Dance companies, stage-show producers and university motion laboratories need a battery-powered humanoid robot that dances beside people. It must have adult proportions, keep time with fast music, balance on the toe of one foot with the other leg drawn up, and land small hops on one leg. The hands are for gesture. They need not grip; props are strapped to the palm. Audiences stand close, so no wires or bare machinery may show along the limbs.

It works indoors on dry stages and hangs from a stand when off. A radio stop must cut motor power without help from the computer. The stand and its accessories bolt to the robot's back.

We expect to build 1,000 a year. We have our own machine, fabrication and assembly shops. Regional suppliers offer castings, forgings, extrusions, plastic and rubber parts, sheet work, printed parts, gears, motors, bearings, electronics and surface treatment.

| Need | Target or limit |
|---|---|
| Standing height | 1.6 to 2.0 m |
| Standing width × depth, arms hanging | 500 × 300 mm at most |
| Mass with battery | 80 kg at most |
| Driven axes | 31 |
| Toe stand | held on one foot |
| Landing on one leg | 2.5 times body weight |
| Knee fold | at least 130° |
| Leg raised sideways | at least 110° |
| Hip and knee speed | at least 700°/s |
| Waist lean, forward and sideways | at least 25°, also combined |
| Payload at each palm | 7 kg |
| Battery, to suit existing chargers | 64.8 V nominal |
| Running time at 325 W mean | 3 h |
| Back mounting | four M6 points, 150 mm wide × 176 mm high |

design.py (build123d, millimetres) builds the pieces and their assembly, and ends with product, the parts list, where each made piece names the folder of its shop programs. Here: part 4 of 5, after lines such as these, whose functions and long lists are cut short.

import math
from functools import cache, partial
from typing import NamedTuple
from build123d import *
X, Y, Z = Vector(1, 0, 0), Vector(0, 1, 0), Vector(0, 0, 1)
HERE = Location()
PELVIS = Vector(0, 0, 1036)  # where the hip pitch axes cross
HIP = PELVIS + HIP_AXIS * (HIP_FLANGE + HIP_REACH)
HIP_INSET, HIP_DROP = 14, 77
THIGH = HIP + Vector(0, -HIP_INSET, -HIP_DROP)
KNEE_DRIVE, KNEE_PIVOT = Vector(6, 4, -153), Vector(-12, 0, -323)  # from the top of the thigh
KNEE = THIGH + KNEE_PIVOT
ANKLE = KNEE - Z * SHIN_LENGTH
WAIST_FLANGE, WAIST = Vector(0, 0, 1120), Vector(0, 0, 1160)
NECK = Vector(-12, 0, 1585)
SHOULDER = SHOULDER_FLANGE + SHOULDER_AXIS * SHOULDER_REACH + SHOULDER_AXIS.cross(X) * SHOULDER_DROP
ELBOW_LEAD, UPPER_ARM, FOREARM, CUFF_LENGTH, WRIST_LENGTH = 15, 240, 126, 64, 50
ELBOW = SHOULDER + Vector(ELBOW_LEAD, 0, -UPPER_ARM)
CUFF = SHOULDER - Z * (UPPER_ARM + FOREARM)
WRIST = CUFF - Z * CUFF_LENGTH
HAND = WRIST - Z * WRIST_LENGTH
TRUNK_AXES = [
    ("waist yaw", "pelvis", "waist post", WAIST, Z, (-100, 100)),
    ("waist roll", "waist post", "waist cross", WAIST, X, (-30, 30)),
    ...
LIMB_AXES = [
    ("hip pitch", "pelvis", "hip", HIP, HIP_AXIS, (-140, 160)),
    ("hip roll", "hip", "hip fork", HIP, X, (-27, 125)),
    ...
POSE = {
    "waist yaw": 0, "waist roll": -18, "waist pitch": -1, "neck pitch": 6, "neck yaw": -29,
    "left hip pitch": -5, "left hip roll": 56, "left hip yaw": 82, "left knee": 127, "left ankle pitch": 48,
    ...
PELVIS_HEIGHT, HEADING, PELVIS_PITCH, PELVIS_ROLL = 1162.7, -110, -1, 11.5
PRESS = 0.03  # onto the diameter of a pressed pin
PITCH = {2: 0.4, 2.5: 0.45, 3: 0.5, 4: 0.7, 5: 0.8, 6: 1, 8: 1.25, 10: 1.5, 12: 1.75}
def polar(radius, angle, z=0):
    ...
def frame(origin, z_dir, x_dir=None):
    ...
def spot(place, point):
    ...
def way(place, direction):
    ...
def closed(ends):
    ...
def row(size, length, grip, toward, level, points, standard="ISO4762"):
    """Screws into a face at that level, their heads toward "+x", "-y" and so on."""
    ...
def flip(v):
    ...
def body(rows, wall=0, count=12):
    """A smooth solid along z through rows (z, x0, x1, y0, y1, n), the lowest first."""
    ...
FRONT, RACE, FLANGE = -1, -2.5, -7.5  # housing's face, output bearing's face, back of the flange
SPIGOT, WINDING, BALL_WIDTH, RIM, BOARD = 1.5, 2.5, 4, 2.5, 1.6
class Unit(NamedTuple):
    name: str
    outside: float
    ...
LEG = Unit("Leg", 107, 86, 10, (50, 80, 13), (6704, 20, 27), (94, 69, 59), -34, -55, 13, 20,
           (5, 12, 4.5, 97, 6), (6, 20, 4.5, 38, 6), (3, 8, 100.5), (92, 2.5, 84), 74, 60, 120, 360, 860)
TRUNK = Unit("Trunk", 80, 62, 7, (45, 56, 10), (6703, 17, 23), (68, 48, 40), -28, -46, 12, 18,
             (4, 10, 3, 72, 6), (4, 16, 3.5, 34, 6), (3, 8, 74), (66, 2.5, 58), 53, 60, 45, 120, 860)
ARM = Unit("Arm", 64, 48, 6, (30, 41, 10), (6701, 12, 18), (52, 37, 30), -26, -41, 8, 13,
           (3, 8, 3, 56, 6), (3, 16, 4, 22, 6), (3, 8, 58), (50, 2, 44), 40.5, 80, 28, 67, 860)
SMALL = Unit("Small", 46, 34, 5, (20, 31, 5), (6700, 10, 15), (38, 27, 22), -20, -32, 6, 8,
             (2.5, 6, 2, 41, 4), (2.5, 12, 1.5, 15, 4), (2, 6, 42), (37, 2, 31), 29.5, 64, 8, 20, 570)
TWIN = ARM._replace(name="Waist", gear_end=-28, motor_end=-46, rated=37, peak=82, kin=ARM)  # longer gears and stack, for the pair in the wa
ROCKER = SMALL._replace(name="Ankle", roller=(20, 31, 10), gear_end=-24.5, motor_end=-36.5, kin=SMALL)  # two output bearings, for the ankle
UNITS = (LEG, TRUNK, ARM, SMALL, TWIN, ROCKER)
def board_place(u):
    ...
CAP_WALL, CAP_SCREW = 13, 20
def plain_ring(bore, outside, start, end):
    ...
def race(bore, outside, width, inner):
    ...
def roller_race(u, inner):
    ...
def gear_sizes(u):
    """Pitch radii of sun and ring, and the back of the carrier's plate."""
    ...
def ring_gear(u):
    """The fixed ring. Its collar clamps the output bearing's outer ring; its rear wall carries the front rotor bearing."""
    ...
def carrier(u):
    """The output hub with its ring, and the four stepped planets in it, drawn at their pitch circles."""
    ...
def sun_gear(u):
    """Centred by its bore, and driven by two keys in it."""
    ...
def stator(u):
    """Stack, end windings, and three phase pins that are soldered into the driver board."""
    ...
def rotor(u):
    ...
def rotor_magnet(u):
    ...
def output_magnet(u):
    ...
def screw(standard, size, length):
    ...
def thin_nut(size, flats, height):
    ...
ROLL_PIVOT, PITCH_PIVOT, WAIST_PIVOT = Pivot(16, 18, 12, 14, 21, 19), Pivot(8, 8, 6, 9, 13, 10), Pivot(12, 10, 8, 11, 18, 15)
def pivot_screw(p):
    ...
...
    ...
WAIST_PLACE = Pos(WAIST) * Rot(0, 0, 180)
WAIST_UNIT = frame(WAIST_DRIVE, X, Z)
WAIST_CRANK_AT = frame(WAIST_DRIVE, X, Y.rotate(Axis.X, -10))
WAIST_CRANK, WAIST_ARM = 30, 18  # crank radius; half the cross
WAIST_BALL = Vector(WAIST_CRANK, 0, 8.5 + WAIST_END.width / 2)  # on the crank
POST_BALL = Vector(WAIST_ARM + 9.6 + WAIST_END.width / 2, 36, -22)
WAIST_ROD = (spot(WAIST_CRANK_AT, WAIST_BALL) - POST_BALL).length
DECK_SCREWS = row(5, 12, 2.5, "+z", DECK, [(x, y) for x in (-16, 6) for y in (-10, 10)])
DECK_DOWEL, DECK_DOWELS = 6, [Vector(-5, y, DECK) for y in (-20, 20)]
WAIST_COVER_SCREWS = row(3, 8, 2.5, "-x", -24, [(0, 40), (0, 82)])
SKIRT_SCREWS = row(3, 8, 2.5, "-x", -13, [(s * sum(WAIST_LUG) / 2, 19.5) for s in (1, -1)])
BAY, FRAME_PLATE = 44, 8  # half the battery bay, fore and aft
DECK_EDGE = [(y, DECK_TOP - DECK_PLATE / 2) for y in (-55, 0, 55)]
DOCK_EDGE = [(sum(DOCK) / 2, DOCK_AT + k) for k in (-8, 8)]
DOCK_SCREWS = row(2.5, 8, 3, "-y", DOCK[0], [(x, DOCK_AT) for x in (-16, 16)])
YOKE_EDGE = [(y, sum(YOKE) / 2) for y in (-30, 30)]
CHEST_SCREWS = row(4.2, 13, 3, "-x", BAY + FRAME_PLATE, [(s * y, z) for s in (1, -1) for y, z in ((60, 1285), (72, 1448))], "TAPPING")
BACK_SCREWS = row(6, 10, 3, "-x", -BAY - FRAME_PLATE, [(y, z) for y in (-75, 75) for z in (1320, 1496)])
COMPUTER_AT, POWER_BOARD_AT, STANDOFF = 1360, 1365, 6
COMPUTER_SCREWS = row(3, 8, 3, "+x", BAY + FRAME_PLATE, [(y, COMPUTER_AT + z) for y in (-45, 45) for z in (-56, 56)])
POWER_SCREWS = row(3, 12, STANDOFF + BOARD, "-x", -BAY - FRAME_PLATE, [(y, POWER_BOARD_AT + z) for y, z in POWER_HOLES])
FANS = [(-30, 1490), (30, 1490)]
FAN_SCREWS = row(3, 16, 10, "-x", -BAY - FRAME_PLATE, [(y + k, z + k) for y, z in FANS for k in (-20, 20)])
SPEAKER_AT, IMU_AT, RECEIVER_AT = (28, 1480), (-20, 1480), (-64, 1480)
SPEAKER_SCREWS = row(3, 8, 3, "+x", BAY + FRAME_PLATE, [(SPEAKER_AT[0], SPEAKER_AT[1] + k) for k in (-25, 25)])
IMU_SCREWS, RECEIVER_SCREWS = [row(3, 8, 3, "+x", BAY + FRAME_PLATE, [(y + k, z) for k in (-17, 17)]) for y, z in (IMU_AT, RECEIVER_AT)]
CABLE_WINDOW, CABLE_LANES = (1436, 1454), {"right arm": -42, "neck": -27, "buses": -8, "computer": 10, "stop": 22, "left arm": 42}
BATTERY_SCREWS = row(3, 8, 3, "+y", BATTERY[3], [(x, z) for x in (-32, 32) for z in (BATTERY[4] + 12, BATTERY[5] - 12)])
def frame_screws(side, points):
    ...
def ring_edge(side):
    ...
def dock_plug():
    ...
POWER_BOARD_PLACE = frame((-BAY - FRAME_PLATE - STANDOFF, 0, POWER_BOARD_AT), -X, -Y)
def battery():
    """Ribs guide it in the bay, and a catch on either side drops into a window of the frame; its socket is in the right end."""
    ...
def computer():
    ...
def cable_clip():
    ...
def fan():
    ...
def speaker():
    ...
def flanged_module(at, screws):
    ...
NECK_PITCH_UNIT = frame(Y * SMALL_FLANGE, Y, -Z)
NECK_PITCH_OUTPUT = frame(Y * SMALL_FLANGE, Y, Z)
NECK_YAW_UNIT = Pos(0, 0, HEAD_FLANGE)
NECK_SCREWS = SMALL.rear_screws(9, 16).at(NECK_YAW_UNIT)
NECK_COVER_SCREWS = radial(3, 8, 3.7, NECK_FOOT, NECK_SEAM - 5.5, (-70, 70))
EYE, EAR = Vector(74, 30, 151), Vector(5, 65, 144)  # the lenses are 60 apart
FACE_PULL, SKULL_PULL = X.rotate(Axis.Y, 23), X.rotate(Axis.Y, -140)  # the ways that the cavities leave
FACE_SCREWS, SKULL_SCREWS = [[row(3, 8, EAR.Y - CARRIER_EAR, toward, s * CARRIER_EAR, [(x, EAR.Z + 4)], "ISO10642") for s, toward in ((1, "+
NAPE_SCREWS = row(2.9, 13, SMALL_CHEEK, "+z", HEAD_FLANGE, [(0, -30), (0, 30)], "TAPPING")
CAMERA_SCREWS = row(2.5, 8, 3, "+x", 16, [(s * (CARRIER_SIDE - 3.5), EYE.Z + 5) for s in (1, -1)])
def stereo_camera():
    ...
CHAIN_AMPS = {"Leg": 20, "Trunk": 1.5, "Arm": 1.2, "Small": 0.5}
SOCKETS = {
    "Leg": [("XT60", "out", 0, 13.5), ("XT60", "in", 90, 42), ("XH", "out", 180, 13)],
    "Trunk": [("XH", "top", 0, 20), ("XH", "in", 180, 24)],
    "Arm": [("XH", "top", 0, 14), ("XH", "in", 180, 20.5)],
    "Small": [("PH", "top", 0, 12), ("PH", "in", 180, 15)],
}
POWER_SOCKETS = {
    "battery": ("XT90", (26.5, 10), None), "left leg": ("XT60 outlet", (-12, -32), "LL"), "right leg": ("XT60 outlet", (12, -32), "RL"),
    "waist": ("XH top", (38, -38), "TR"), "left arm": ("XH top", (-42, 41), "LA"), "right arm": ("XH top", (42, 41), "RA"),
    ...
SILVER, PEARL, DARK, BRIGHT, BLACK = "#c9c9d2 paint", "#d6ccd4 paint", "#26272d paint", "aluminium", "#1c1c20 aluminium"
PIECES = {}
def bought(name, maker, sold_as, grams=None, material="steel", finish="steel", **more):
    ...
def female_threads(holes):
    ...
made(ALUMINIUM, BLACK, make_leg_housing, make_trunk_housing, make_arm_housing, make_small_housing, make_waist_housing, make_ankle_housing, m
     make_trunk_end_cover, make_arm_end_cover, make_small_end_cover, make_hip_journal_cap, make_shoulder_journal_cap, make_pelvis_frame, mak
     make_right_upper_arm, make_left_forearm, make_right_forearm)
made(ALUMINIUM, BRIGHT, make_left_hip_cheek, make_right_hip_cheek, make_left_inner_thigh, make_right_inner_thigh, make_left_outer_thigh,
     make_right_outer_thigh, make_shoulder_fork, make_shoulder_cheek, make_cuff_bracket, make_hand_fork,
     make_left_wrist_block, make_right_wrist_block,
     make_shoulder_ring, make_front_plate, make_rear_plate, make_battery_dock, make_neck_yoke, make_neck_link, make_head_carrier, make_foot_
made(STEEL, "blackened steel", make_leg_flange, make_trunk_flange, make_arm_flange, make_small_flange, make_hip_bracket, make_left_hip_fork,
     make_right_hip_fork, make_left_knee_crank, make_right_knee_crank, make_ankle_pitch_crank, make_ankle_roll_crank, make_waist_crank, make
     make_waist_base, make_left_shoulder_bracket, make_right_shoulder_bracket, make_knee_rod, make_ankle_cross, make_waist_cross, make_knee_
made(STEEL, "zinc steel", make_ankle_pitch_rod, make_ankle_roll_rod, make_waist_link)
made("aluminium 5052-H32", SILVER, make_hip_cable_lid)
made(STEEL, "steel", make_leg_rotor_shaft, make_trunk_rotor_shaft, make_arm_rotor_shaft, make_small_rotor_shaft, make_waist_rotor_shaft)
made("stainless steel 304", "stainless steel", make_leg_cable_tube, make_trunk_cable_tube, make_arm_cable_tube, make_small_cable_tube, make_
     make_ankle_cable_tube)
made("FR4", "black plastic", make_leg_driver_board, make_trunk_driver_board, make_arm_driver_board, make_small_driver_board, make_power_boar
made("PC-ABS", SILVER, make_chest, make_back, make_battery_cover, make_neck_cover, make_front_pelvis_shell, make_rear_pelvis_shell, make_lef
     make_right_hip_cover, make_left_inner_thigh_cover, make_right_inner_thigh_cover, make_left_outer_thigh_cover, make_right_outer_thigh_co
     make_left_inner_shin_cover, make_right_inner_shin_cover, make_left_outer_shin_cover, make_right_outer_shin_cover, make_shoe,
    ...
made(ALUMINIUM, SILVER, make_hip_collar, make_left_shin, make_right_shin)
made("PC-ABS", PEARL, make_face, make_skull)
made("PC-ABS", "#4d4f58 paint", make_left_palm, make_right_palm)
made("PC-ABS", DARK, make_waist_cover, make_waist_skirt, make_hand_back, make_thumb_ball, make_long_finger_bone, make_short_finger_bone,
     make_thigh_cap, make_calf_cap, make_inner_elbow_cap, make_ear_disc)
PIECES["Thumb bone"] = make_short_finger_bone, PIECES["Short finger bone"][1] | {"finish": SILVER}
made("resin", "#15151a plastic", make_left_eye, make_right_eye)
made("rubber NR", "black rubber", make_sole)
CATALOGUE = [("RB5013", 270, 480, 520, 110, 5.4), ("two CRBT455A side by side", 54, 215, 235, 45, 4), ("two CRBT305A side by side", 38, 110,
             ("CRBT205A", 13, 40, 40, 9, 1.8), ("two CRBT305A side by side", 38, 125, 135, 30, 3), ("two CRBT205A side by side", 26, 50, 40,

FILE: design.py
for u, (kind, roller, gears, stack, magnets, ball) in zip(UNITS, CATALOGUE):
    roller_name = "crossed roller bearing {} x {} x {}, {}".format(*u.roller, kind)
    gear_name = f"compound (Wolfrom) planetary reducer set, {u.nose} across, {u.ratio}:1, hollow, {u.peak} N m peak"
    motor_name = f"frameless inner-rotor PM motor {u.motor[0]} x {u.gear_end - u.motor_end}, 72 V, {u.motor_torque[1]:.2f} N m peak"
    bought(f"{u.name} output bearing outer", partial(roller_race, u, False), roller_name, 0.6 * roller)
    bought(f"{u.name} output bearing inner", partial(roller_race, u, True), roller_name, 0.4 * roller)
    bought(f"{u.name} ring gear", partial(ring_gear, u), gear_name, 0.32 * gears)
    bought(f"{u.name} planet carrier", partial(carrier, u), gear_name, 0.67 * gears, threads=female_threads(u.output_screws.tapped(FLANGE - gear_sizes(u)[2])))
    bought(f"{u.name} sun gear", partial(sun_gear, u), gear_name, round(0.007 * gears, 1))
    bought(f"{u.name} stator", partial(stator, u), motor_name, stack, finish="copper")
    bought(f"{u.name} rotor", partial(rotor, u), motor_name, magnets)
    bought(f"{u.name} rotor encoder magnet", partial(rotor_magnet, u), f"diametric ring magnet, bore {u.ball[1]}", round(u.ball[1] / 22, 1))
    bought(f"{u.name} output encoder magnet", partial(output_magnet, u), f"diametric ring magnet, bore {u.tube}, 2 high", round(u.tube / 20, 1))
    for ring, inner in (("outer", False), ("inner", True)):
        bought(f"Bearing {u.ball[0]} {ring}", partial(race, *u.ball[1:], BALL_WIDTH, inner), f"ball bearing {u.ball[0]}-2RS", ball / 2)
for number, sizes in ((6804, (20, 32, 7)), (6801, (12, 21, 5))):
    for ring, inner in (("outer", False), ("inner", True)):
        bought(f"Bearing {number} {ring}", partial(race, *sizes, inner), f"BEARING {number}")
for ring, inner in (("outer", False), ("inner", True)):
    bought(f"Bearing GE17 {ring}", partial(knee_bearing, inner), "spherical plain bearing GE 17 C, 17 x 30 x 14, PTFE lined, C 22.4 kN, C0 56 kN", 19)
for p in (ROLL_PIVOT, PITCH_PIVOT, WAIST_PIVOT):
    bought(f"Pivot screw M{p.thread}", partial(pivot_screw, p), f"low-head shoulder screw {p.d} x {p.length}, M{p.thread}", round(p.d ** 2 * (p.length + p.reach) / 150),
           threads=[{"male": True, "d": p.thread, "pitch": PITCH[p.thread], "from": [0, 0, 0], "to": [0, 0, -p.reach]}])
    bought(f"Pivot bush {p.d}x{p.length}", partial(pivot_bush, p), f"bronze bush {p.d} x {p.bush} x {p.length}", round((p.bush ** 2 - p.d ** 2) * p.length / 145, 1), "bronze", "bronze")
for name, (bore, outside, length), grams in (("Rod bush 15", (ROD_PIN, ROD_BUSH, ROD_BUSH_LENGTH), 11), ("Crank bush", CRANK_BUSH, 37)):
    bought(name, partial(plain_ring, bore + 0.08, outside + PRESS, 0, length), f"steel-backed PTFE bush {bore} x {outside} x {length}, ISO 3547, 250 MPa at rest, 140 MPa moving", grams)
for e, ball_grams in ((ROLL_END, 2), (PITCH_END, 5), (WAIST_END, 15)):
    rod_end_name = f"male rod end bearing M{e.size}, heat-treated alloy steel, rolled thread" + ", high misalignment" * (e.tilt > 20)
    bought(f"Rod end M{e.size}", partial(rod_end_eye, e), rod_end_name, round(e.size ** 2 / 3),
           threads=[{"male": True, "d": e.size, "pitch": PITCH[e.size], "from": [e.head / 2 + 2, 0, 0], "to": [e.length, 0, 0]}])
    bought(f"Rod end ball {e.size}", partial(rod_end_ball, e), rod_end_name, ball_grams)
    bought(f"Lock nut M{e.size}", partial(thin_nut, e.size, *e.nut), f"ISO4035 M{e.size}")
bought("Crank pin", partial(dowel, ROD_PIN, 26), "ISO2338 20x26")
bought("Set screw M3x6", partial(screw, "ISO4026", 3, 6), "ISO4026 M3x6")
bought("Deck dowel", partial(dowel, DECK_DOWEL, 14), "ISO2338 6x14")
bought("Horn pin", partial(dowel, ROD_PIN, 2 * KNEE_HEAD), "hardened dowel pin ISO 8734, 20 x 50", 122)
bought("Heel spacer", partial(plain_ring, 6.1, PITCH_END.hub, 0, HEEL_GAP - PITCH_END.width / 2), "steel spacer 6.1 x 8 x 4", 0.7)
bought("Board spacer", partial(plain_ring, 3.2, 6, 0, STANDOFF), "nylon spacer 3.2 x 6 x 6", 0.2, "nylon", "white plastic")
bought("Battery", battery, "lithium-ion battery pack 18S, 64.8 V 15 Ah 972 Wh, with BMS protection, thermistor and on switch", 6000, "PC", "dark grey plastic",
       threads=female_threads(BATTERY_SCREWS.tapped()))
bought("Dock plug", dock_plug, "XT90 panel plug, 45 A, 90 A at peak, 500 V", 12, "nylon", "yellow plastic")
bought("Computer", computer, "embedded computer 36 to 80 V 45 W with heat sink, CAN, Wi-Fi 6 and Bluetooth 5.2", 520, "aluminium", BLACK)
bought("Cable clip", cable_clip, "nylon saddle clamp for 8 mm", 0.6, "nylon", "black plastic")
bought("Fan", fan, "fan 50 x 10, 12 V 1.2 W", 20, "PBT", "black plastic")
bought("Speaker", speaker, "loudspeaker 40 mm, 4 ohm 5 W", 35, "steel", "black plastic")
bought("Stop receiver", partial(flanged_module, RECEIVER_AT, RECEIVER_SCREWS), "radio emergency stop receiver, 12 V 0.5 W", 18, "ABS", "black plastic")
bought("Inertial unit", partial(flanged_module, IMU_AT, IMU_SCREWS), "six-axis inertial unit, 5 V 0.3 W", 22, "aluminium", BLACK)
bought("Stereo camera", stereo_camera, "stereo camera with microphone array, baseline 60, GMSL, 12 V 3 W", 95, "aluminium", BLACK)

# ---------------------------------------------------------------- assembling
def mirrored(place):
    return frame(flip(place.position), flip(way(place, Z)), flip(way(place, X)))


class Link(NamedTuple):
    """A body of the robot and a place on it, given as for the left side."""

    robot: "Robot"
    body: str
    place: Location
    side: str = "left"

    def __mul__(self, place):
        return self._replace(place=self.place * place)

    def on(self, other):
        """The same place, on another link's body."""
        return self._replace(body=other.body)

    def handed(self, piece):
        return f"{self.side.capitalize()} {piece}"

    @property
    def posed(self):
        return self.robot.posed[self.body] * (self.place if self.side == "left" else mirrored(self.place))

    def point(self, *p):
        return spot((self * Pos(Vector(*p))).posed, (0, 0, 0))

    def toward(self, direction):
        return self.point(direction) - self.point(0, 0, 0)

    def put(self, piece):
        places = self.robot.places.setdefault(piece, [])
        places.append(self.posed)
        self.robot.bodies[self.body].append(f"{piece}-{len(places)}")
        return f"{piece}-{len(places)}"

    def bring(self, copies, direction, travel=60):
        """direction: the way that they come from, or a list of moves from their place outward."""
        if isinstance(direction, list):
            self.robot.order.append({"put": list(copies), "path": [list(self.toward(move)) for move in direction]})
        else:
            self.robot.order.append({"put": list(copies), "from": list(self.toward(direction)), "travel": travel})
        return copies

    def fit(self, piece, direction=Z, travel=60, at=HERE, to=None, by="press"):
        """Puts one copy in its place, as a step of the order."""
        copy, = self.bring([(self * at).put(piece)], direction, travel)
        if to:
            self.robot.joins.append([copy, to, by])
        return copy

    def screw(self, screws, approach=30):
        """Screws into metal are set with thread locker."""
        size = f"{'' if screws.standard == 'TAPPING' else 'M'}{screws.size}x{screws.length}"
        piece = {"ISO4762": "Cap", "ISO7380": "Button", "ISO10642": "Countersunk", "TAPPING": "Tapping"}[screws.standard] + f" screw {size}"
        bought(piece, partial(screw, screws.standard, screws.size, screws.length), f"{screws.standard} {size}")
        steps = {}
        for mouth in screws.mouths:
            steps.setdefault(tuple(round(v, 5) for v in way(mouth, Z)), []).append((self * mouth * Pos(0, 0, screws.grip)).put(piece))
        for direction, copies in steps.items():
            self.bring(copies, direction, screws.length + approach)
        return copies[-1]

    def bearing(self, name, inner, direction, bore=None, shaft=None, travel=60):
        """Both rings of a bearing: the outer one on this link, the inner one on the other."""
        rings = self.bring([self.put(f"{name} outer"), self.on(inner).put(f"{name} inner")], direction, travel)
        self.robot.joins += [[ring, other, "press"] for ring, other in zip(rings, (bore, shaft)) if other]
        return rings


class Drive(NamedTuple):
    unit: Unit
    case: Link
    group: list
    housing: str
    board: str


class Robot:
    def __init__(self):
        self.places, self.bodies, self.parts = {}, {"pelvis": []}, {}
        self.joints, self.joins, self.couples, self.loops, self.drives, self.order, self.harnesses, self.tools = ([] for _ in range(8))
        self.posed = {"pelvis": Pos(0, 0, PELVIS_HEIGHT) * Rot(0, 0, HEADING) * Rot(PELVIS_ROLL, PELVIS_PITCH, 0) * Pos(-PELVIS)}
        for name, on, moves, at, axis, limits in TRUNK_AXES:
            self.hinge(name, on, moves, at, axis, limits, POSE.get(name, 0))
        for side in ("left", "right"):
            for name, on, moves, at, axis, limits in LIMB_AXES:
                at, axis = (at, axis) if side == "left" else (flip(at), -flip(axis))
                self.hinge(f"{side} {name}", on if on in self.bodies else f"{side} {on}", f"{side} {moves}", at, axis, limits, POSE.get(f"{side} {name}", 0))

    def hinge(self, name, on, moves, at, axis, limits=None, angle=0):
        self.posed[moves], self.bodies[moves] = self.posed[on] * Pos(at) * Location((0, 0, 0), axis, angle) * Pos(-at), []
        self.joints.append({"name": name, "type": "hinge", "on": on, "moves": moves, "at": list(spot(self.posed[on], at)), "axis": list(way(self.posed[on], axis)),
                            **({"range": [limit - angle for limit in limits]} if limits else {})})

    def turning(self, name, link, limits=None, angle=0):
        """A new body that turns about the link's z."""
        place = link.place if link.side == "left" else mirrored(link.place)
        self.hinge(name, link.body, name, place.position, way(place, Z) * (1 if link.side == "left" else -1), limits, angle)
        return link._replace(body=name)

    def link(self, body, origin=(0, 0, 0), side="left"):
        return Link(self, body if body in self.bodies else f"{side} {body}", Pos(Vector(origin)), side)

    def gather(self, name, first):
        """Makes the steps from first on into a group that is built aside."""
        self.order[first:] = [{"group": name, "steps": self.order[first:]}]
        return [f"@{name}"]

    def copies(self, piece):
        shape = PIECES[piece][0]()
        return [place * shape for place in self.places[piece]]

    def drive(self, u, joint, case, output, through=None, leverage=1, closed=True, clock=0):
        """Builds a drive unit on the bench. through: the crank's joint, where it works the axis by a rod; clock: turns stator, end cover and board in the housing."""
        first, n, shared, case = len(self.order), u.name, u.family.name, case * Rot(0, 0, clock)
        core, set_back = u.core.name, Pos(0, 0, u.back - u.core.back)
        spinning = self.turning(f"{joint} rotor", case)
        shell = case.fit(f"{n} housing", at=Rot(0, 0, -clock))
        _, inner = case.bearing(f"{n} output bearing", output, -Z, shell, travel=80)
        hub = output.fit(f"{shared} flange", Z, 20, to=inner)
        ring, planets = case.bring([case.put(f"{n} ring gear"), output.put(f"{n} planet carrier")], -Z, 80)
        stack = case.fit(f"{core} stator", -Z, at=set_back, to=shell, by="glue")
        start = len(self.order)
        shaft = spinning.fit(f"{core} rotor shaft", at=set_back)
        magnets = spinning.fit(f"{core} rotor", -Z, at=set_back, to=shaft, by="glue")
        front, _ = (case * Pos(0, 0, u.gear_end + 1 - BALL_WIDTH)).bearing(f"Bearing {u.ball[0]}", spinning, Z, shaft=shaft)
        rear, _ = (case * Pos(0, 0, u.end + 1)).bearing(f"Bearing {u.ball[0]}", spinning, -Z, shaft=shaft)
        sun = spinning.fit(f"{n} sun gear", Z, 20, to=shaft)
        case.bring(self.gather(f"{joint} rotor set", start), -Z)
        case.fit(f"{shared} end cover", -Z, 30, Pos(0, 0, u.back - u.family.back), rear)
        spinning.fit(f"{core} rotor encoder magnet", -Z, 20, set_back, shaft, "glue")
        tube = output.fit(f"{n} cable tube", Z, 80, to=hub, by="glue")
        output.fit(f"{core} output encoder magnet", -Z, 20, set_back, tube, "glue")
        board = case.fit(f"{shared} driver board", -Z, 20, board_place(u), stack, "solder")
        case._replace(place=case.place if case.side == "left" else mirrored(case.place), side="left").screw(u.board_screws)
        if closed:
            case.screw(u.rear_screws())
        self.joins += [[ring, shell, "glue"], [front, ring, "press"]]
        driven = next(j for j in self.joints if j["name"] == (through or joint))
        sense = round(Vector(driven["axis"]).dot(Vector(self.joints[-1]["axis"]))) * (1 if driven["on"] == case.body else -1)
        self.couples.append({"follows": spinning.body, "drive": driven["name"], "ratio": sense * u.ratio, "between": [sun, planets], "unit": True})
        self.drives.append({"joint": joint, "by": [stack, magnets], "rated": round(u.rated * leverage, 1), "peak": round(u.peak * leverage),
                            "speed": round(u.speed / leverage), "brake": False})
        self.parts[joint] = Drive(u, case, self.gather(f"{joint} unit", first), shell, board)
        return self.parts[joint]

    def pivot(self, p, lug, owner, cross):
        """A bush in the lug, and a shoulder screw through it into the cross, set with thread locker."""
        lug.fit(f"Pivot bush {p.d}x{p.length}", Z, 30, to=owner)
        lug.on(cross).fit(f"Pivot screw M{p.thread}", Z, 40)

    def crank(self, name, link, ball, target, length, swing):
        """The crank's body, turned until its ball lies the rod's length from the target."""
        def miss(angle):
            return ((link * Rot(0, 0, angle)).point(ball) - target).length - length

        angle = 0
        for _ in range(30):
            angle -= max(-10, min(10, miss(angle) * 0.01 / (miss(angle + 0.01) - miss(angle))))
        return self.turning(name, link, swing, angle)

    def rod(self, name, piece, e, upper, lower):
        """A rod between the balls at two places, built on the bench with its rod ends and lock nuts."""
        first, a, b = len(self.order), upper.point(0, 0, 0), lower.point(0, 0, 0)
        along = (b - a).normalized()
        self.posed[name], self.bodies[name] = HERE, []
        self.joints.append({"name": name, "type": "ball", "on": upper.body, "moves": name, "at": list(a), "axis": list(upper.toward(Z)),
                            "range": {"tilt": [-e.tilt, e.tilt], "lean": [-e.tilt, e.tilt], "turn": [-150, 150]}})
        self.loops.append({"between": [name, lower.body], "type": "ball", "at": list(b), "axis": list(lower.toward(Z))})
        Link(self, name, frame(a + along * e.mouth, along)).fit(piece)
        for ball, centre, shank in ((upper, a, along), (lower, b, -along)):
            eye = Link(self, name, frame(centre, shank.cross(ball.toward(Z)).cross(shank), shank))
            start = len(self.order)
            eye.bring([eye.put(f"Rod end M{e.size}"), ball.put(f"Rod end ball {e.size}")], Z)
            eye.fit(f"Lock nut M{e.size}", X, 20, frame(X * e.mouth, -X))
            eye.bring(self.gather(f"{name} end on {ball.body}", start), -X, 20)
        return self.gather(f"{name} set", first)


def cover_shin(shin):
    covers = {s: shin.fit(shin.handed(f"{which} shin cover"), Y * s, 80) for s, which in ((-1, "inner"), (1, "outer"))}
    for screws in (BEAM_SCREWS, KNEECAP_SCREWS, CALF_SCREWS):
        shin.screw(screws)
    for s, cover in covers.items():
        shin.fit("Calf cap", Y * s, 20, frame((0, s * SHIN_BARREL, CALF_DRIVE.Z), Y * s, Z), cover, "snap")


def build_foot(robot, side, shin, shin_body):
    cross, foot = robot.link("ankle cross", ANKLE, side), robot.link("foot", ANKLE, side)
    roll_ball, heel_ball = cross * frame(CROSS_BALL, X), foot * frame(HEEL_BALL, Y)
    roll_crank = robot.crank(f"{side} ankle roll crank", shin * ROLL_CRANK_AT, ROLL_BALL, roll_ball.point(0, 0, 0), ROLL_ROD, (-60, 60))
    pitch_crank = robot.crank(f"{side} ankle pitch crank", shin * PITCH_CRANK_AT, PITCH_BALL, heel_ball.point(0, 0, 0), PITCH_ROD, (-90, 60))
    for u, axis, place, crank, leverage in ((ROCKER, "roll", ANKLE_ROLL_UNIT, roll_crank, -CROSS_BALL.Y / ROLL_CRANK), (ARM, "pitch", ANKLE_PITCH_UNIT, pitch_crank, 1)):
        unit = robot.drive(u, f"{side} ankle {axis}", shin * place, crank, crank.body, leverage)
        unit.case.bring(unit.group, -Z, 80)
        unit.case.screw(u.mount_screws)
        crank.fit(f"Ankle {axis} crank", Z, 20)
        crank.screw(u.output_screws)
    cross.fit("Ankle cross", -X, 40)
    robot.pivot(ROLL_PIVOT, cross.on(shin) * frame(X * CROSS_FRONT, X), shin_body, cross)
    shin.bring(robot.rod(f"{side} ankle roll rod", "Ankle roll rod", ROLL_END, roll_crank * Pos(ROLL_BALL), roll_ball), X)
    (roll_crank * Pos(ROLL_BALL)).screw(ball_screw(ROLL_END, 12))
    roll_ball.screw(ball_screw(ROLL_END, 16))
    shin.bring(robot.rod(f"{side} ankle pitch rod", "Ankle pitch rod", PITCH_END, pitch_crank * Pos(PITCH_BALL), heel_ball), Y)
    robot.parts[f"{side} shin open"] = (pitch_crank * Pos(PITCH_BALL)).screw(ball_screw(PITCH_END, 14))
    cover_shin(shin)
    first = len(robot.order)
    plate = foot.fit("Foot plate")
    foot.fit("Shoe", Z, 80)
    foot.screw(SHOE_SCREWS)
    foot.fit("Sole", -Z, 20, to=plate, by="glue")
    foot.bring(robot.gather(f"{side} foot set", first), [Z * -30, Y * 150])
    for s in (1, -1):
        robot.pivot(PITCH_PIVOT, foot * frame(Y * (s * CROSS_SIDE), Y * s), plate, cross)
        foot.fit("Heel spacer", [Z * 11, Y * (s * 70)], 1, frame(HEEL_BALL + Y * (s * PITCH_END.width / 2), Y * s))
    foot.screw(HEEL_SCREW)
    for s in (1, -1):
        foot.fit("Ankle cap", Y * s, 20, frame(Y * (s * FOOT_LUG[1]), Y * s, X * (-s if side == "left" else s)), plate, "glue")  # peel-off tape


def ball_screw(e, length):
    return row(e.size, length, e.width, "+z", -e.width / 2, [(0, 0)], "ISO7380")


def build_leg(robot, side):
    pelvis, fork = robot.link("pelvis", PELVIS, side), robot.link("hip fork", HIP, side)
    hip = robot.link("hip", PELVIS, side) * HIP_PITCH_UNIT
    thigh, shin = robot.link("thigh", THIGH, side), robot.link("shin", KNEE, side)
    parts = robot.parts

    pitch = robot.drive(LEG, f"{side} hip pitch", pelvis * HIP_PITCH_UNIT, hip)
    pitch.case.bring(pitch.group, Z, 90)
    pitch.case.screw(LEG.side_screws)
    (pelvis * HIP_SOCKETS[0]).fit("Hip collar")
    parts[f"{side} hip bracket"] = hip.fit("Hip bracket")
    hip.screw(LEG.output_screws)
    roll = robot.drive(LEG, f"{side} hip roll", hip * HIP_ROLL_UNIT, fork * HIP_ROLL_OUTPUT, closed=False)
    roll.case.bring(roll.group, -Z, 120)
    roll.case.screw(LEG.mount_screws)

    yaw = robot.drive(LEG, f"{side} hip yaw", thigh, fork * HIP_YAW_OUTPUT, clock=-90)  # its J1 faces the knee unit's
    first = len(robot.order)
    thigh.bring(yaw.group, Z)
    parts[f"{side} hip fork"] = fork.fit(fork.handed("hip fork"))
    (fork * HIP_YAW_OUTPUT).screw(LEG.output_screws)
    fork.bring(robot.gather(f"{side} hip fork set", first), X, 140)
    parts[f"{side} hip open"] = (fork * HIP_ROLL_OUTPUT).screw(LEG.output_screws)
    first = len(robot.order)
    cap = roll.case.fit("Hip journal cap", -Z)
    outer, _ = (fork * frame(X * -HIP_SPAN, -X)).bearing("Bearing 6804", hip, Z, shaft=cap)
    roll.case.bring(robot.gather(f"{side} hip journal set", first), -Z)
    roll.case.screw(LEG.rear_screws(CAP_WALL, CAP_SCREW))
    fork.fit(fork.handed("hip cheek"), -X, to=outer)
    fork.screw(HIP_CHEEK_SCREWS)

    bend = POSE.get(f"{side} knee", 0)
    crank = robot.turning(f"{side} knee crank", thigh * frame(KNEE_DRIVE, Y, KNEE_HORN), (-5, 145), bend)
    down = Vector(KNEE_PIVOT.X - KNEE_DRIVE.X, 0, KNEE_PIVOT.Z - KNEE_DRIVE.Z)
    rod = robot.turning(f"{side} knee rod", thigh.on(crank) * frame(KNEE_PIVOT - down + KNEE_HORN, Y, down), (-145, 5), -bend)
    robot.loops.append({"between": [rod.body, shin.body], "at": list(shin.point(KNEE_HORN)), "axis": list(shin.toward(Y))})
    knee = robot.drive(LEG, f"{side} knee", thigh * KNEE_UNIT, crank, crank.body)
    first = len(robot.order)
    inner = parts[f"{side} inner thigh"] = thigh.fit(thigh.handed("inner thigh"))
    knee.case.bring(knee.group, -Z, 90)
    knee.case.screw(LEG.mount_screws)
    crank.fit(crank.handed("knee crank"))
    crank.screw(CRANK_OUTPUT.output_screws)
    start = len(robot.order)
    shin_body = parts[f"{side} shin"] = shin.fit(shin.handed("shin"))
    pin = (shin * KNEE_PIN_AT).fit("Knee pin", Z, 80, to=shin_body)
    rings = [(shin.on(thigh) * frame(Y * (s * (KNEE_HEAD + KNEE_BEARING[3] / 2)), Y * s)).bearing("Bearing GE17", shin, Z, shaft=pin)[0] for s in (-1, 1)]
    thigh.bring(robot.gather(f"{side} shin set", start), Y, 80)
    start = len(robot.order)
    bar = rod.fit("Knee rod")
    rod.fit("Rod bush 15", Z, 20, Pos(0, 0, KNEE_DRIVE.Y + CRANK_EYE_FACE), bar)
    for s in (1, -1):
        rod.fit("Rod bush 15", Z * s, 20, frame((KNEE_ROD, 0, s * (KNEE_SLOT - 0.5)), Z * -s), bar)
    thigh.bring(robot.gather(f"{side} knee rod set", start), X, 100)
    crank.fit("Crank pin", Z, 40, Pos(KNEE_CRANK, 0, 0.5))
    crank.fit("Set screw M3x6", X, 20, frame((KNEE_CRANK + ROD_PIN / 2 + 6, 0, CRANK_CHEEK / 2), X))
    shin.fit("Horn pin", Y, 60, frame(KNEE_HORN - Y * KNEE_HEAD, Y), shin_body)
    thigh.bring(robot.gather(f"{side} thigh set", first), -Y, 60)
    start = len(robot.order)
    outer = thigh.fit(thigh.handed("outer thigh"), to=rings[1])
    thigh.fit("Crank bush", Y, 20, frame((KNEE_DRIVE.X, CRANK_BUSH_FACE, KNEE_DRIVE.Z), Y), outer)
    thigh.bring(robot.gather(f"{side} outer thigh set", start), Y, 80)
    thigh.screw(THIGH_CLAMP)
    thigh.screw(THIGH_TIE)
    thigh.screw(LEG.side_screws)
    robot.joins.append([rings[0], inner, "press"])
    build_foot(robot, side, shin, shin_body)


def cover_leg(robot, side):
    fork, thigh = robot.link("hip fork", HIP, side), robot.link("thigh", THIGH, side)
    opposite = "Right" if side == "left" else "Left"
    for s, piece, turn, screws in ((1, fork.handed("hip cover"), HERE, HIP_COVER_SCREWS), (-1, f"{opposite} hip cover", Rot(0, 0, 180), HIP_REAR_COVER_SCREWS)):
        cover = fork.fit(piece, X * s, 80, turn)
        fork.screw(screws)
        lid = frame(X * (s * (HIP_FACE - 0.5)), X if side == "left" else -X, Y) * Pos(0, 0, -0.5)
        fork.fit("Hip cable lid", X * s, 10, lid, cover, "glue")  # peel-off tape
    thigh.fit(thigh.handed("outer thigh cover"), Y, 80)
    inner = thigh.fit(thigh.handed("inner thigh cover"), -Y, 80)
    thigh.screw(THIGH_COVER_SCREWS)
    thigh.fit("Thigh cap", -Y, 20, frame((KNEE_DRIVE.X, -THIGH_BARREL, KNEE_DRIVE.Z), -Y, Z), inner, "snap")


def build_trunk(robot):
    pelvis, torso = robot.link("pelvis", PELVIS), robot.link("torso")
    post, cross, waist = [robot.link(body) * WAIST_PLACE for body in ("waist post", "waist cross", "torso")]
    parts = robot.parts
    yaw = robot.drive(TRUNK, "waist yaw", pelvis * WAIST_YAW_UNIT, robot.link("waist post", WAIST_FLANGE))
    pelvis.bring(yaw.group, Z, 80)
    yaw.case.screw(TRUNK.side_screws)
    upright = parts["waist post"] = post.fit("Waist post")
    yaw.case.on(post).screw(TRUNK.output_screws)
    cross.fit("Waist cross")
    for v in (X, -X):
        robot.pivot(WAIST_PIVOT, post * frame(v * WAIST_ARM, v), upright, cross)
    base = parts["waist base"] = waist.fit("Waist base")
    for v in (Y, -Y):
        robot.pivot(WAIST_PIVOT, waist * frame(v * WAIST_ARM, v), base, cross)
    for side, joint, other in (("left", "waist pitch", "waist roll"), ("right", "waist roll", "waist pitch")):
        here, ball = waist._replace(side=side), post._replace(side=side) * frame(POST_BALL, X)
        crank = robot.crank(f"{side} waist crank", here * WAIST_CRANK_AT, WAIST_BALL, ball.point(0, 0, 0), WAIST_ROD, (-85, 85))
        unit = robot.drive(TWIN, joint, here * WAIST_UNIT, crank, crank.body, 2.2)  # both units work either axis, each with 1.1 of leverage
        robot.drives[-1] |= {"with": other, "speed": 600}
        unit.case.bring(unit.group, -Z, 90)
        unit.case.screw(TWIN.mount_screws)
        crank.fit("Waist crank", Z, 30)
        crank.screw(TWIN.output_screws)
        post.bring(robot.rod(f"{side} waist link", "Waist link", WAIST_END, crank * Pos(WAIST_BALL), ball), X)
        (crank * Pos(WAIST_BALL)).screw(ball_screw(WAIST_END, 25))
        ball.screw(ball_screw(WAIST_END, 25))
    for p in DECK_DOWELS:
        waist.fit("Deck dowel", Z, 20, Pos(p - Z * 7), base)
    parts["deck"] = torso.fit("Deck")
    waist.screw(DECK_SCREWS)
    parts["front plate"] = torso.fit("Front plate", X)
    torso.fit("Battery dock", -X)
    torso.screw(frame_screws(1, DECK_EDGE + DOCK_EDGE))
    torso.fit("Dock plug", -Y, 30)
    torso.screw(DOCK_SCREWS)
    for side, s in (("left", 1), ("right", -1)):
        unit = robot.drive(TRUNK, f"{side} shoulder pitch", torso._replace(side=side) * SHOULDER_PITCH_UNIT, robot.link("shoulder", side=side) * SHOULDER_PITCH_UNIT)
        first = len(robot.order)
        unit.case.bring(unit.group, Z)
        unit.case.fit("Shoulder ring")
        unit.case.screw(TRUNK.mount_screws)
        torso.bring(robot.gather(f"{side} shoulder ring set", first), -X, 120)
        torso.screw(frame_screws(1, ring_edge(s)))
    yoke = robot.link("torso", NECK)
    unit = robot.drive(SMALL, "neck pitch", yoke * NECK_PITCH_UNIT, robot.link("neck", NECK) * NECK_PITCH_OUTPUT)
    parts["neck yoke"] = yoke.fit("Neck yoke")
    torso.screw(frame_screws(1, YOKE_EDGE))
    unit.case.bring(unit.group, -Z)
    unit.case.screw(SMALL.mount_screws)
    parts["rear plate"] = torso.fit("Rear plate", -X)
    torso.screw(frame_screws(-1, DECK_EDGE + YOKE_EDGE + DOCK_EDGE + ring_edge(1) + ring_edge(-1)))
    torso.bring([(torso * mouth).put("Board spacer") for mouth in POWER_SCREWS.mouths], -X, 20)
    torso.fit("Power board", -X, 30, POWER_BOARD_PLACE)
    torso.screw(POWER_SCREWS)
    torso.bring([(torso * frame((-BAY - FRAME_PLATE, y, z), -X)).put("Fan") for y, z in FANS], -X, 30)
    torso.screw(FAN_SCREWS)
    for piece, screws in (("Computer", COMPUTER_SCREWS), ("Speaker", SPEAKER_SCREWS), ("Inertial unit", IMU_SCREWS), ("Stop receiver", RECEIVER_SCREWS)):
        torso.fit(piece, X)
        torso.screw(screws)

def build_head(robot):
    neck, head = robot.link("neck", NECK), robot.link("head", NECK)
    yaw = robot.drive(SMALL, "neck yaw", neck * NECK_YAW_UNIT, head * NECK_YAW_UNIT, closed=False)
    first = len(robot.order)
    neck.bring(yaw.group, Z)
    robot.parts["neck link"] = neck.fit("Neck link", -Z)
    neck.screw(NECK_SCREWS)
    neck.bring(robot.gather("neck set", first), Y)
    (neck * NECK_PITCH_OUTPUT).screw(SMALL.output_screws)
    head.fit("Nape", Z, 100)
    head.fit("Head carrier", Z, 100)
    (head * NECK_YAW_UNIT).screw(SMALL.output_screws)
    head.screw(NAPE_SCREWS)
    head.fit("Stereo camera", X)
    head.screw(CAMERA_SCREWS)


def cover_trunk(robot):
    pelvis, torso, waist, neck, head = robot.link("pelvis", PELVIS), robot.link("torso"), robot.link("torso") * WAIST_PLACE, robot.link("neck", NECK), robot.link("head", NECK)
    pelvis.fit("Rear pelvis shell", -X, 100)
    pelvis.screw(PELVIS_SCREWS)
    pelvis.fit("Front pelvis shell", X, 100)
    pelvis.screw(PELVIS_SHELL_SCREWS)
    for turn in (HERE, Rot(0, 0, 180)):
        (neck * turn).fit("Neck cover", X)
        (neck * turn).screw(NECK_COVER_SCREWS)
    waist.fit("Waist cover", -X)
    waist.screw(WAIST_COVER_SCREWS)
    waist.fit("Waist skirt", -X, 80)
    waist.screw(SKIRT_SCREWS)
    torso.fit("Chest", X, 120)
    torso.screw(CHEST_SCREWS)
    torso.fit("Back", -X, 200)
    torso.screw(BACK_SCREWS)
    pack = torso.fit("Battery", [Y * 215, X * -300])
    robot.joins += [[pack, robot.parts[plate], "snap"] for plate in ("front plate", "rear plate")]
    torso.fit("Battery cover", Y)
    torso.screw(BATTERY_SCREWS, approach=60)
    first = len(robot.order)
    face = head.fit("Face")
    for eye in ("Left eye", "Right eye"):
        head.fit(eye, FACE_PULL, 30, to=face, by="glue")
    head.bring(robot.gather("face set", first), X, 100)
    skull = head.fit("Skull", SKULL_PULL, 100)
    for screws in FACE_SCREWS + SKULL_SCREWS:
        head.screw(screws)
    for s in (1, -1):
        head.fit("Ear disc", Y * s, 20, frame((EAR.X, s * EAR.Y, EAR.Z), Y * s, X * -s), skull, "glue")  # peel-off tape


def build_hand(hand):
    hand.fit("Hand fork")
    back = hand.fit("Hand back", Y, at=HERE if hand.side == "left" else Rot(0, 0, 180))
    palm = hand.fit(hand.handed("palm"), -Y)
    hand.screw(HAND_SCREWS)
    ball = (hand * THUMB_SEAT).fit("Thumb ball", Z, 20, to=palm, by="glue")
    digits = [(frame((x, 0, z), -Z.rotate(Axis.Y, -spread), -Y), back, (first, "Short finger bone", "Fingertip"), FINGER_CURL) for (x, z), spread, first in FINGERS]
    for place, before, bones, curls in (*digits, (THUMB_SEAT * Pos(thumb_knuckle()), ball, ("Thumb bone", "Fingertip"), THUMB_CURL)):
        for bone, curl in zip(bones, curls):
            place = place * Rot(0, curl, 0)
            before = (hand * place).fit(bone, Z, 20, to=before, by="glue")
            place = place * Pos(0, 0, BONES[bone][0])
    return palm


def build_arm(robot, side):
    shoulder = robot.link("shoulder", side=side) * SHOULDER_PITCH_UNIT
    fork, upper, forearm, cuff, wrist, hand = [robot.link(body, at, side) for body, at in (
        ("shoulder fork", SHOULDER), ("upper arm", SHOULDER), ("forearm", ELBOW), ("cuff", CUFF), ("wrist", WRIST), ("hand", HAND))]
    parts = robot.parts
    parts[f"{side} shoulder bracket"] = shoulder.fit(shoulder.handed("shoulder bracket"))
    shoulder.screw(TRUNK.output_screws)
    roll = robot.drive(ARM, f"{side} shoulder roll", shoulder * SHOULDER_ROLL_UNIT, fork * SHOULDER_ROLL_OUTPUT, closed=False)
    roll.case.bring(roll.group, -Z, 100)
    roll.case.screw(ARM.mount_screws)
    shoulder.fit(shoulder.handed("shoulder front cover"), X)
    shoulder.screw(SHOULDER_COVER_SCREWS[1])
    yaw = robot.drive(ARM, f"{side} shoulder yaw", upper * SHOULDER_YAW_UNIT, fork * SHOULDER_YAW_UNIT, closed=False)
    first = len(robot.order)
    fork.bring(yaw.group, Z)
    parts[f"{side} shoulder fork"] = fork.fit("Shoulder fork")
    (fork * SHOULDER_YAW_UNIT).screw(ARM.output_screws)
    fork.bring(robot.gather(f"{side} shoulder fork set", first), X, 100)
    parts[f"{side} shoulder open"] = (fork * SHOULDER_ROLL_OUTPUT).screw(ARM.output_screws)
    first = len(robot.order)
    cap = roll.case.fit("Shoulder journal cap", -Z)
    outer, _ = (fork * frame(X * -ARM_SPAN, -X)).bearing("Bearing 6801", shoulder, Z, shaft=cap)
    roll.case.bring(robot.gather(f"{side} shoulder journal set", first), -Z)
    roll.case.screw(ARM.rear_screws(CAP_WALL, CAP_SCREW))
    shoulder.fit(shoulder.handed("shoulder rear cover"), -X)
    shoulder.screw(SHOULDER_COVER_SCREWS[-1])
    fork.fit("Shoulder cheek", -X, to=outer)
    fork.screw(SHOULDER_CHEEK_SCREWS)
    parts[f"{side} upper arm"] = upper.fit(upper.handed("upper arm"), -Z)
    upper.screw(UPPER_ARM_SCREWS)

    turn = robot.drive(ARM, f"{side} forearm roll", forearm * FOREARM_ROLL_UNIT, cuff * CUFF_OUTPUT, closed=False)
    elbow = robot.drive(ARM, f"{side} elbow", forearm * ELBOW_UNIT, upper * ELBOW_OUTPUT)
    first = len(robot.order)
    forearm.bring(turn.group, Z)
    parts[f"{side} forearm"] = forearm.fit(forearm.handed("forearm"))
    forearm.screw(FOREARM_SCREWS)
    elbow.case.bring(elbow.group, -Z, 80)
    elbow.case.screw(ARM.mount_screws)
    upper.bring(robot.gather(f"{side} forearm set", first), -Y)
    (upper * ELBOW_OUTPUT).screw(ARM.output_screws)

    parts[f"{side} cuff"] = cuff.fit("Cuff bracket", -Z, at=HERE if side == "left" else Rot(0, 0, 180))
    (cuff * CUFF_OUTPUT).screw(ARM.output_screws)
    pitch = robot.drive(SMALL, f"{side} wrist pitch", cuff * WRIST_PITCH_UNIT, wrist * WRIST_PITCH_OUTPUT)
    pitch.case.bring(pitch.group, -Z)
    pitch.case.screw(SMALL.mount_screws)
    parts[f"{side} wrist"] = wrist.fit(wrist.handed("wrist block"), Y)
    (wrist * WRIST_PITCH_OUTPUT).screw(SMALL.output_screws)
    yaw = robot.drive(SMALL, f"{side} wrist yaw", wrist * WRIST_YAW_UNIT, hand * WRIST_YAW_OUTPUT)
    yaw.case.bring(yaw.group, -Z)
    yaw.case.screw(SMALL.mount_screws)
    first = len(robot.order)
    palm = build_hand(hand)
    hand.bring(robot.gather(f"{side} hand set", first), X)
    parts["frame done"] = (hand * WRIST_YAW_OUTPUT).screw(SMALL.output_screws)
    robot.tools.append({"on": palm, "at": list(hand.point(0, -14, -90)), "payload_kg": 7})


def cover_arm(robot, side):
    fork, upper, forearm, cuff, hand = [robot.link(body, at, side) for body, at in (
        ("shoulder fork", SHOULDER), ("upper arm", SHOULDER), ("forearm", ELBOW), ("cuff", CUFF), ("hand", HAND))]
    for link, piece, screws in ((fork, "Shoulder fork cover", FORK_COVER_SCREWS), (cuff, "Cuff cover", CUFF_COVER_SCREWS), (hand, "Wrist cover", WRIST_COVER_SCREWS)):
        for turn in (HERE, Rot(0, 0, 180)):
            (link * turn).fit(piece, X)
            (link * turn).screw(screws)
    covers = {}
    for link, piece, screws in ((forearm, "forearm", FOREARM_COVER_SCREWS), (upper, "arm", UPPER_COVER_SCREWS)):
        for s, which in ((1, "outer"), (-1, "inner")):
            covers[which, piece] = link.fit(link.handed(f"{which} {piece} cover"), Y * s)
            link.screw(screws[s])
    upper.fit("Outer elbow cap", Y, 20, frame((ELBOW_LEAD, ELBOW_DISC, -UPPER_ARM), Y, Z), covers["outer", "arm"], "snap")
    forearm.fit("Inner elbow cap", -Y, 20, frame(Y * -ELBOW_BARREL, -Y, -Z), covers["inner", "forearm"], "snap")


# ---------------------------------------------------------------- wiring
# One lead of supply and CAN runs between the smaller drivers: gauge of the supply pair, of the CAN pair, amps
MEDIUM, LIGHT, FINE = (22, 22, 1.5), (22, 28, 1.5), (24, 28, 0.5)
# A leg's supply: size, and wires to a pole. PTFE keeps the bundles thin enough to turn in the cable tubes; two finer wires bear the hips' twist better than one.
SPINE_WIRES, HIP_WIRES = ("AWG12 PTFE", 1), ("AWG16 PTFE", 2)
DRIVER_NETS = ("VBUS", "GND", "CANH", "CANL")
FUSED_NETS = ("V_AUX>VBUS", *DRIVER_NETS[1:])  # J3 of a leg driver, behind its own fuse for the thinner wires


def socket(drive, number):
    """J2 gets its housing after the wires are threaded, and so does J5 beside it."""
    place = (number - 1) % 3
    _, entry, bearing, _ = SOCKETS[drive.unit.family.name][place]
    out = {"top": Z, "out": polar(1, bearing), "in": polar(-1, bearing)}[entry]
    return {"board": drive.board, "ref": f"J{number}", "out": list(way(drive.case.posed * board_place(drive.unit), out)), "fitted_in_place": place == 1}


def outlet(name):
    return {"board": "Power board-1", "ref": f"J{list(POWER_SOCKETS).index(name) + 1}", "keyed": "colour of the housing"}


def outlet_nets(name):
    bus = POWER_SOCKETS[name][2]
    return f"V_{bus}>VBUS", "GND", f"CANH_{bus}>CANH", f"CANL_{bus}>CANL"


def plug(link, copy, kind, at, out, across=Y):
    return {"on": copy, "by": kind, "at": list(link.point(at)), "out": list(link.toward(out)), "row": list(link.toward(across))}


def via(link, *points):
    return [list(link.point(p)) for p in points]


def bore(drive):
    """Through the cable tube, from the board to the flange."""
    return via(drive.case, Z * (drive.unit.back + 4), Z * -4)


def held(link, at, along):
    return {"at": list(link.point(at)), "along": list(link.toward(along))}


def tie(link, copy, at, along):
    return {"tie": copy, **held(link, at, along)}


def silicone(link, copy, at, along):
    return {"by": "glue", "on": copy, **held(link, at, along)}


def window_hold(robot, y):
    """Under the top edge of the rear plate's window."""
    return silicone(robot.link("torso"), robot.parts["rear plate"], (-BAY - FRAME_PLATE / 2, y, CABLE_WINDOW[1] - 2), X)


def four_wires(kind, start="in", end="out", nets=DRIVER_NETS):
    supply, bus, amps = kind
    wires = zip(nets, (supply, supply, bus, bus), ("red", "black", "yellow", "green"), (amps, amps, 0.05, 0.05))
    return [[net, f"{start}.{pin}", f"{end}.{pin}", f"AWG{gauge} silicone {colour}", load] for pin, (net, gauge, colour, load) in enumerate(wires, 1)]


def heavy_wires(size, count, start="in", end="out", nets=DRIVER_NETS):
    """A leg's supply between two XT60 plugs, whose pin 2 is plus; count wires lie in each solder cup."""
    return [[net, f"{start}.{pin}", f"{end}.{pin}", f"{size} {colour}", CHAIN_AMPS["Leg"] / count]
            for net, pin, colour in zip(nets, (2, 1), ("red", "black")) for _ in range(count)]


def bus_wires(start="in", end="out", nets=DRIVER_NETS):
    return [[net, f"{start}.{pin}", f"{end}.{pin}", f"AWG26 silicone {colour}", 0.05] for net, pin, colour in zip(nets[2:], (1, 2), ("yellow", "green"))]


def plain_wires(gauge, amps, *nets):
    colours = ("red", "black", "yellow", "green") if len(nets) < 5 else ("yellow", "green") * 5
    return [[net, f"in.{pin}", f"out.{pin}", f"AWG{gauge} silicone {colour}", amps] for pin, (net, colour) in enumerate(zip(nets, colours), 1)]


def lead(robot, name, after, wires, start, *route, cover="twisted"):
    """A harness without branches. route: free lengths, points and holds, and last the far end."""
    holds, stops = {}, []
    for stop in route[:-1]:
        if isinstance(stop, dict):
            holds[f"hold {len(holds) + 1}"] = stop
        stops.append(f"hold {len(holds)}" if isinstance(stop, dict) else stop)
    robot.harnesses.append({"name": name.capitalize(), "after": after, "ends": {"in": start, "out": route[-1]}, "holds": holds,
                            "runs": [{"via": ["in", *stops, "out"], **({"cover": cover} if cover else {})}], "wires": wires})


def heavy_lead(robot, name, after, start, *route):
    """From one leg driver to the next: the supply, and beside it CAN. An end is a drive and the number of its XT60; a pair of free lengths has one for each."""
    for k, (lead_name, wires, cover) in enumerate(((name, heavy_wires(*HIP_WIRES), None), (f"{name} bus", bus_wires(), "twisted"))):
        first, last = [socket(drive, number + 3 * k) for drive, number in (start, route[-1])]
        lead(robot, lead_name, after, wires, first, *[stop[k] if isinstance(stop, tuple) else stop for stop in route[:-1]], last, cover=cover)


def wire_leg(robot, side):
    parts = {name.removeprefix(f"{side} "): part for name, part in robot.parts.items()}
    pitch, roll, yaw, knee, calf, ankle = [parts[name] for name in ("hip pitch", "hip roll", "hip yaw", "knee", "ankle pitch", "ankle roll")]
    hip = robot.link("hip", PELVIS, side) * HIP_PITCH_UNIT
    fork, thigh, shin = robot.link("hip fork", HIP, side), robot.link("thigh", THIGH, side), robot.link("shin", KNEE, side)
    heavy_lead(robot, f"{side} hip roll", parts["hip open"], (pitch, 2), (116, 145), *bore(pitch), *via(hip, (-8, 0, 7), (-19, 0, 8)), (roll, 1))
    heavy_lead(robot, f"{side} hip yaw", parts["hip open"], (roll, 2), (143, 155), *bore(roll), *via(fork, (46, 0, -1), (54, -3, -12), (54, -10, -32)),
               tie(fork, parts["hip fork"], (47.7, -HIP_INSET, HIP_TIE), -Z), (140, 160), *via(fork, (38, -HIP_INSET, -67), (10, -HIP_INSET, -67)), *bore(yaw)[::-1], (yaw, 2))
    heavy_lead(robot, f"{side} knee", parts["shin open"], (yaw, 1), (52, 90), *via(thigh, (2, -55, -76), (5, -60, -96)), (knee, 1))
    lead(robot, f"{side} ankle pitch", parts["shin open"], four_wires(MEDIUM, nets=FUSED_NETS), socket(knee, 3), 105,
         *via(thigh, (6, -56, -209.5), (5, -44, -214), (0, -30, -221), (-2, -15, -226), (-5, -9, -239)), tie(thigh, parts["inner thigh"], (-12, -7.2, -250), -Z), 140,
         *via(thigh, (-18, -9, -285)), *via(shin, (-15, -9, -6)), tie(shin, parts["shin"], (12.5, -14.8, SHIN_TIE), -Z), 85,
         *via(shin, (7, -19, -65), (5, -30, -76), (6, -36, -92), (5, -40, -102), (2, -45, -108)), socket(calf, 1))
    lead(robot, f"{side} ankle roll", parts["shin open"], four_wires(FINE), socket(calf, 2), 100,
         *via(shin, (-6, -35, -126), (-17, -35, -130), (-32, -29, -149), (-42, -17, -169), (-45, -8, -179)), socket(ankle, 1))


def wire_arm(robot, side):
    parts = {name.removeprefix(f"{side} "): part for name, part in robot.parts.items()}
    pitch, roll, yaw, elbow, turn, nod, wave = [parts[axis[0]] for axis in LIMB_AXES[6:]]
    torso, shoulder = robot.link("torso", side=side), robot.link("shoulder", side=side) * SHOULDER_PITCH_UNIT
    fork, upper, forearm, cuff, wrist = [robot.link(body, at, side) for body, at in (
        ("shoulder fork", SHOULDER), ("upper arm", SHOULDER), ("forearm", ELBOW), ("cuff", CUFF), ("wrist", WRIST))]
    done = parts["frame done"]
    lead(robot, f"{side} shoulder pitch", done, four_wires(LIGHT, nets=outlet_nets(f"{side} arm")), outlet(f"{side} arm"), 75,
         *via(torso, (-77, 42, 1418), (-68, 42, 1445)), window_hold(robot, CABLE_LANES[f"{side} arm"]), 95, *via(torso, (-22, 38, 1456), (14, 30, 1478)), socket(pitch, 1))
    lead(robot, f"{side} shoulder roll", parts["shoulder open"], four_wires(LIGHT), socket(pitch, 2), 140, *bore(pitch),
         *via(shoulder, (-7, 0, 14), (-20, 0, 22), (-27, 10, 37)), socket(roll, 1))
    lead(robot, f"{side} shoulder yaw", parts["shoulder open"], four_wires(LIGHT), socket(roll, 2), 118, *bore(roll), *via(fork, (39, 0, -1), (43.5, 0, -9), (43.5, 0, -27)),
         tie(fork, parts["shoulder fork"], (38.4, 0, SHOULDER_TIE), -Z), 108, *via(fork, (31, 0, -60), (7, 0, -60)), *bore(yaw)[::-1], socket(yaw, 2))
    lead(robot, f"{side} elbow", done, four_wires(LIGHT), socket(yaw, 1), 200,
         *via(upper, (11, 2, -142), (2, 11, -166), (0, 25, -179), (3, 34.5, -196), (12, 34.5, -230)), *bore(elbow)[::-1], socket(elbow, 2))
    lead(robot, f"{side} forearm roll", done, four_wires(LIGHT), socket(elbow, 1), 80,
         *via(forearm, (0, -39, -20), (-1, -30, -29), (-3, -22, -40), (-2, -6, -53)), socket(turn, 1))
    lead(robot, f"{side} wrist pitch", done, four_wires(FINE), socket(turn, 2), 130, *bore(turn),
         *via(cuff, (0, -1, -10), (0, -13, -24), (0, -29, -42)), socket(nod, 1), cover="braid")
    lead(robot, f"{side} wrist yaw", done, four_wires(FINE), socket(nod, 2), 120, *bore(nod),
         *via(wrist, (0, 28, -1), (-3, 31.5, -8), (-12, 31, -22), (-20, 25, -33), (-28, 16, -44)), socket(wave, 1), cover="braid")
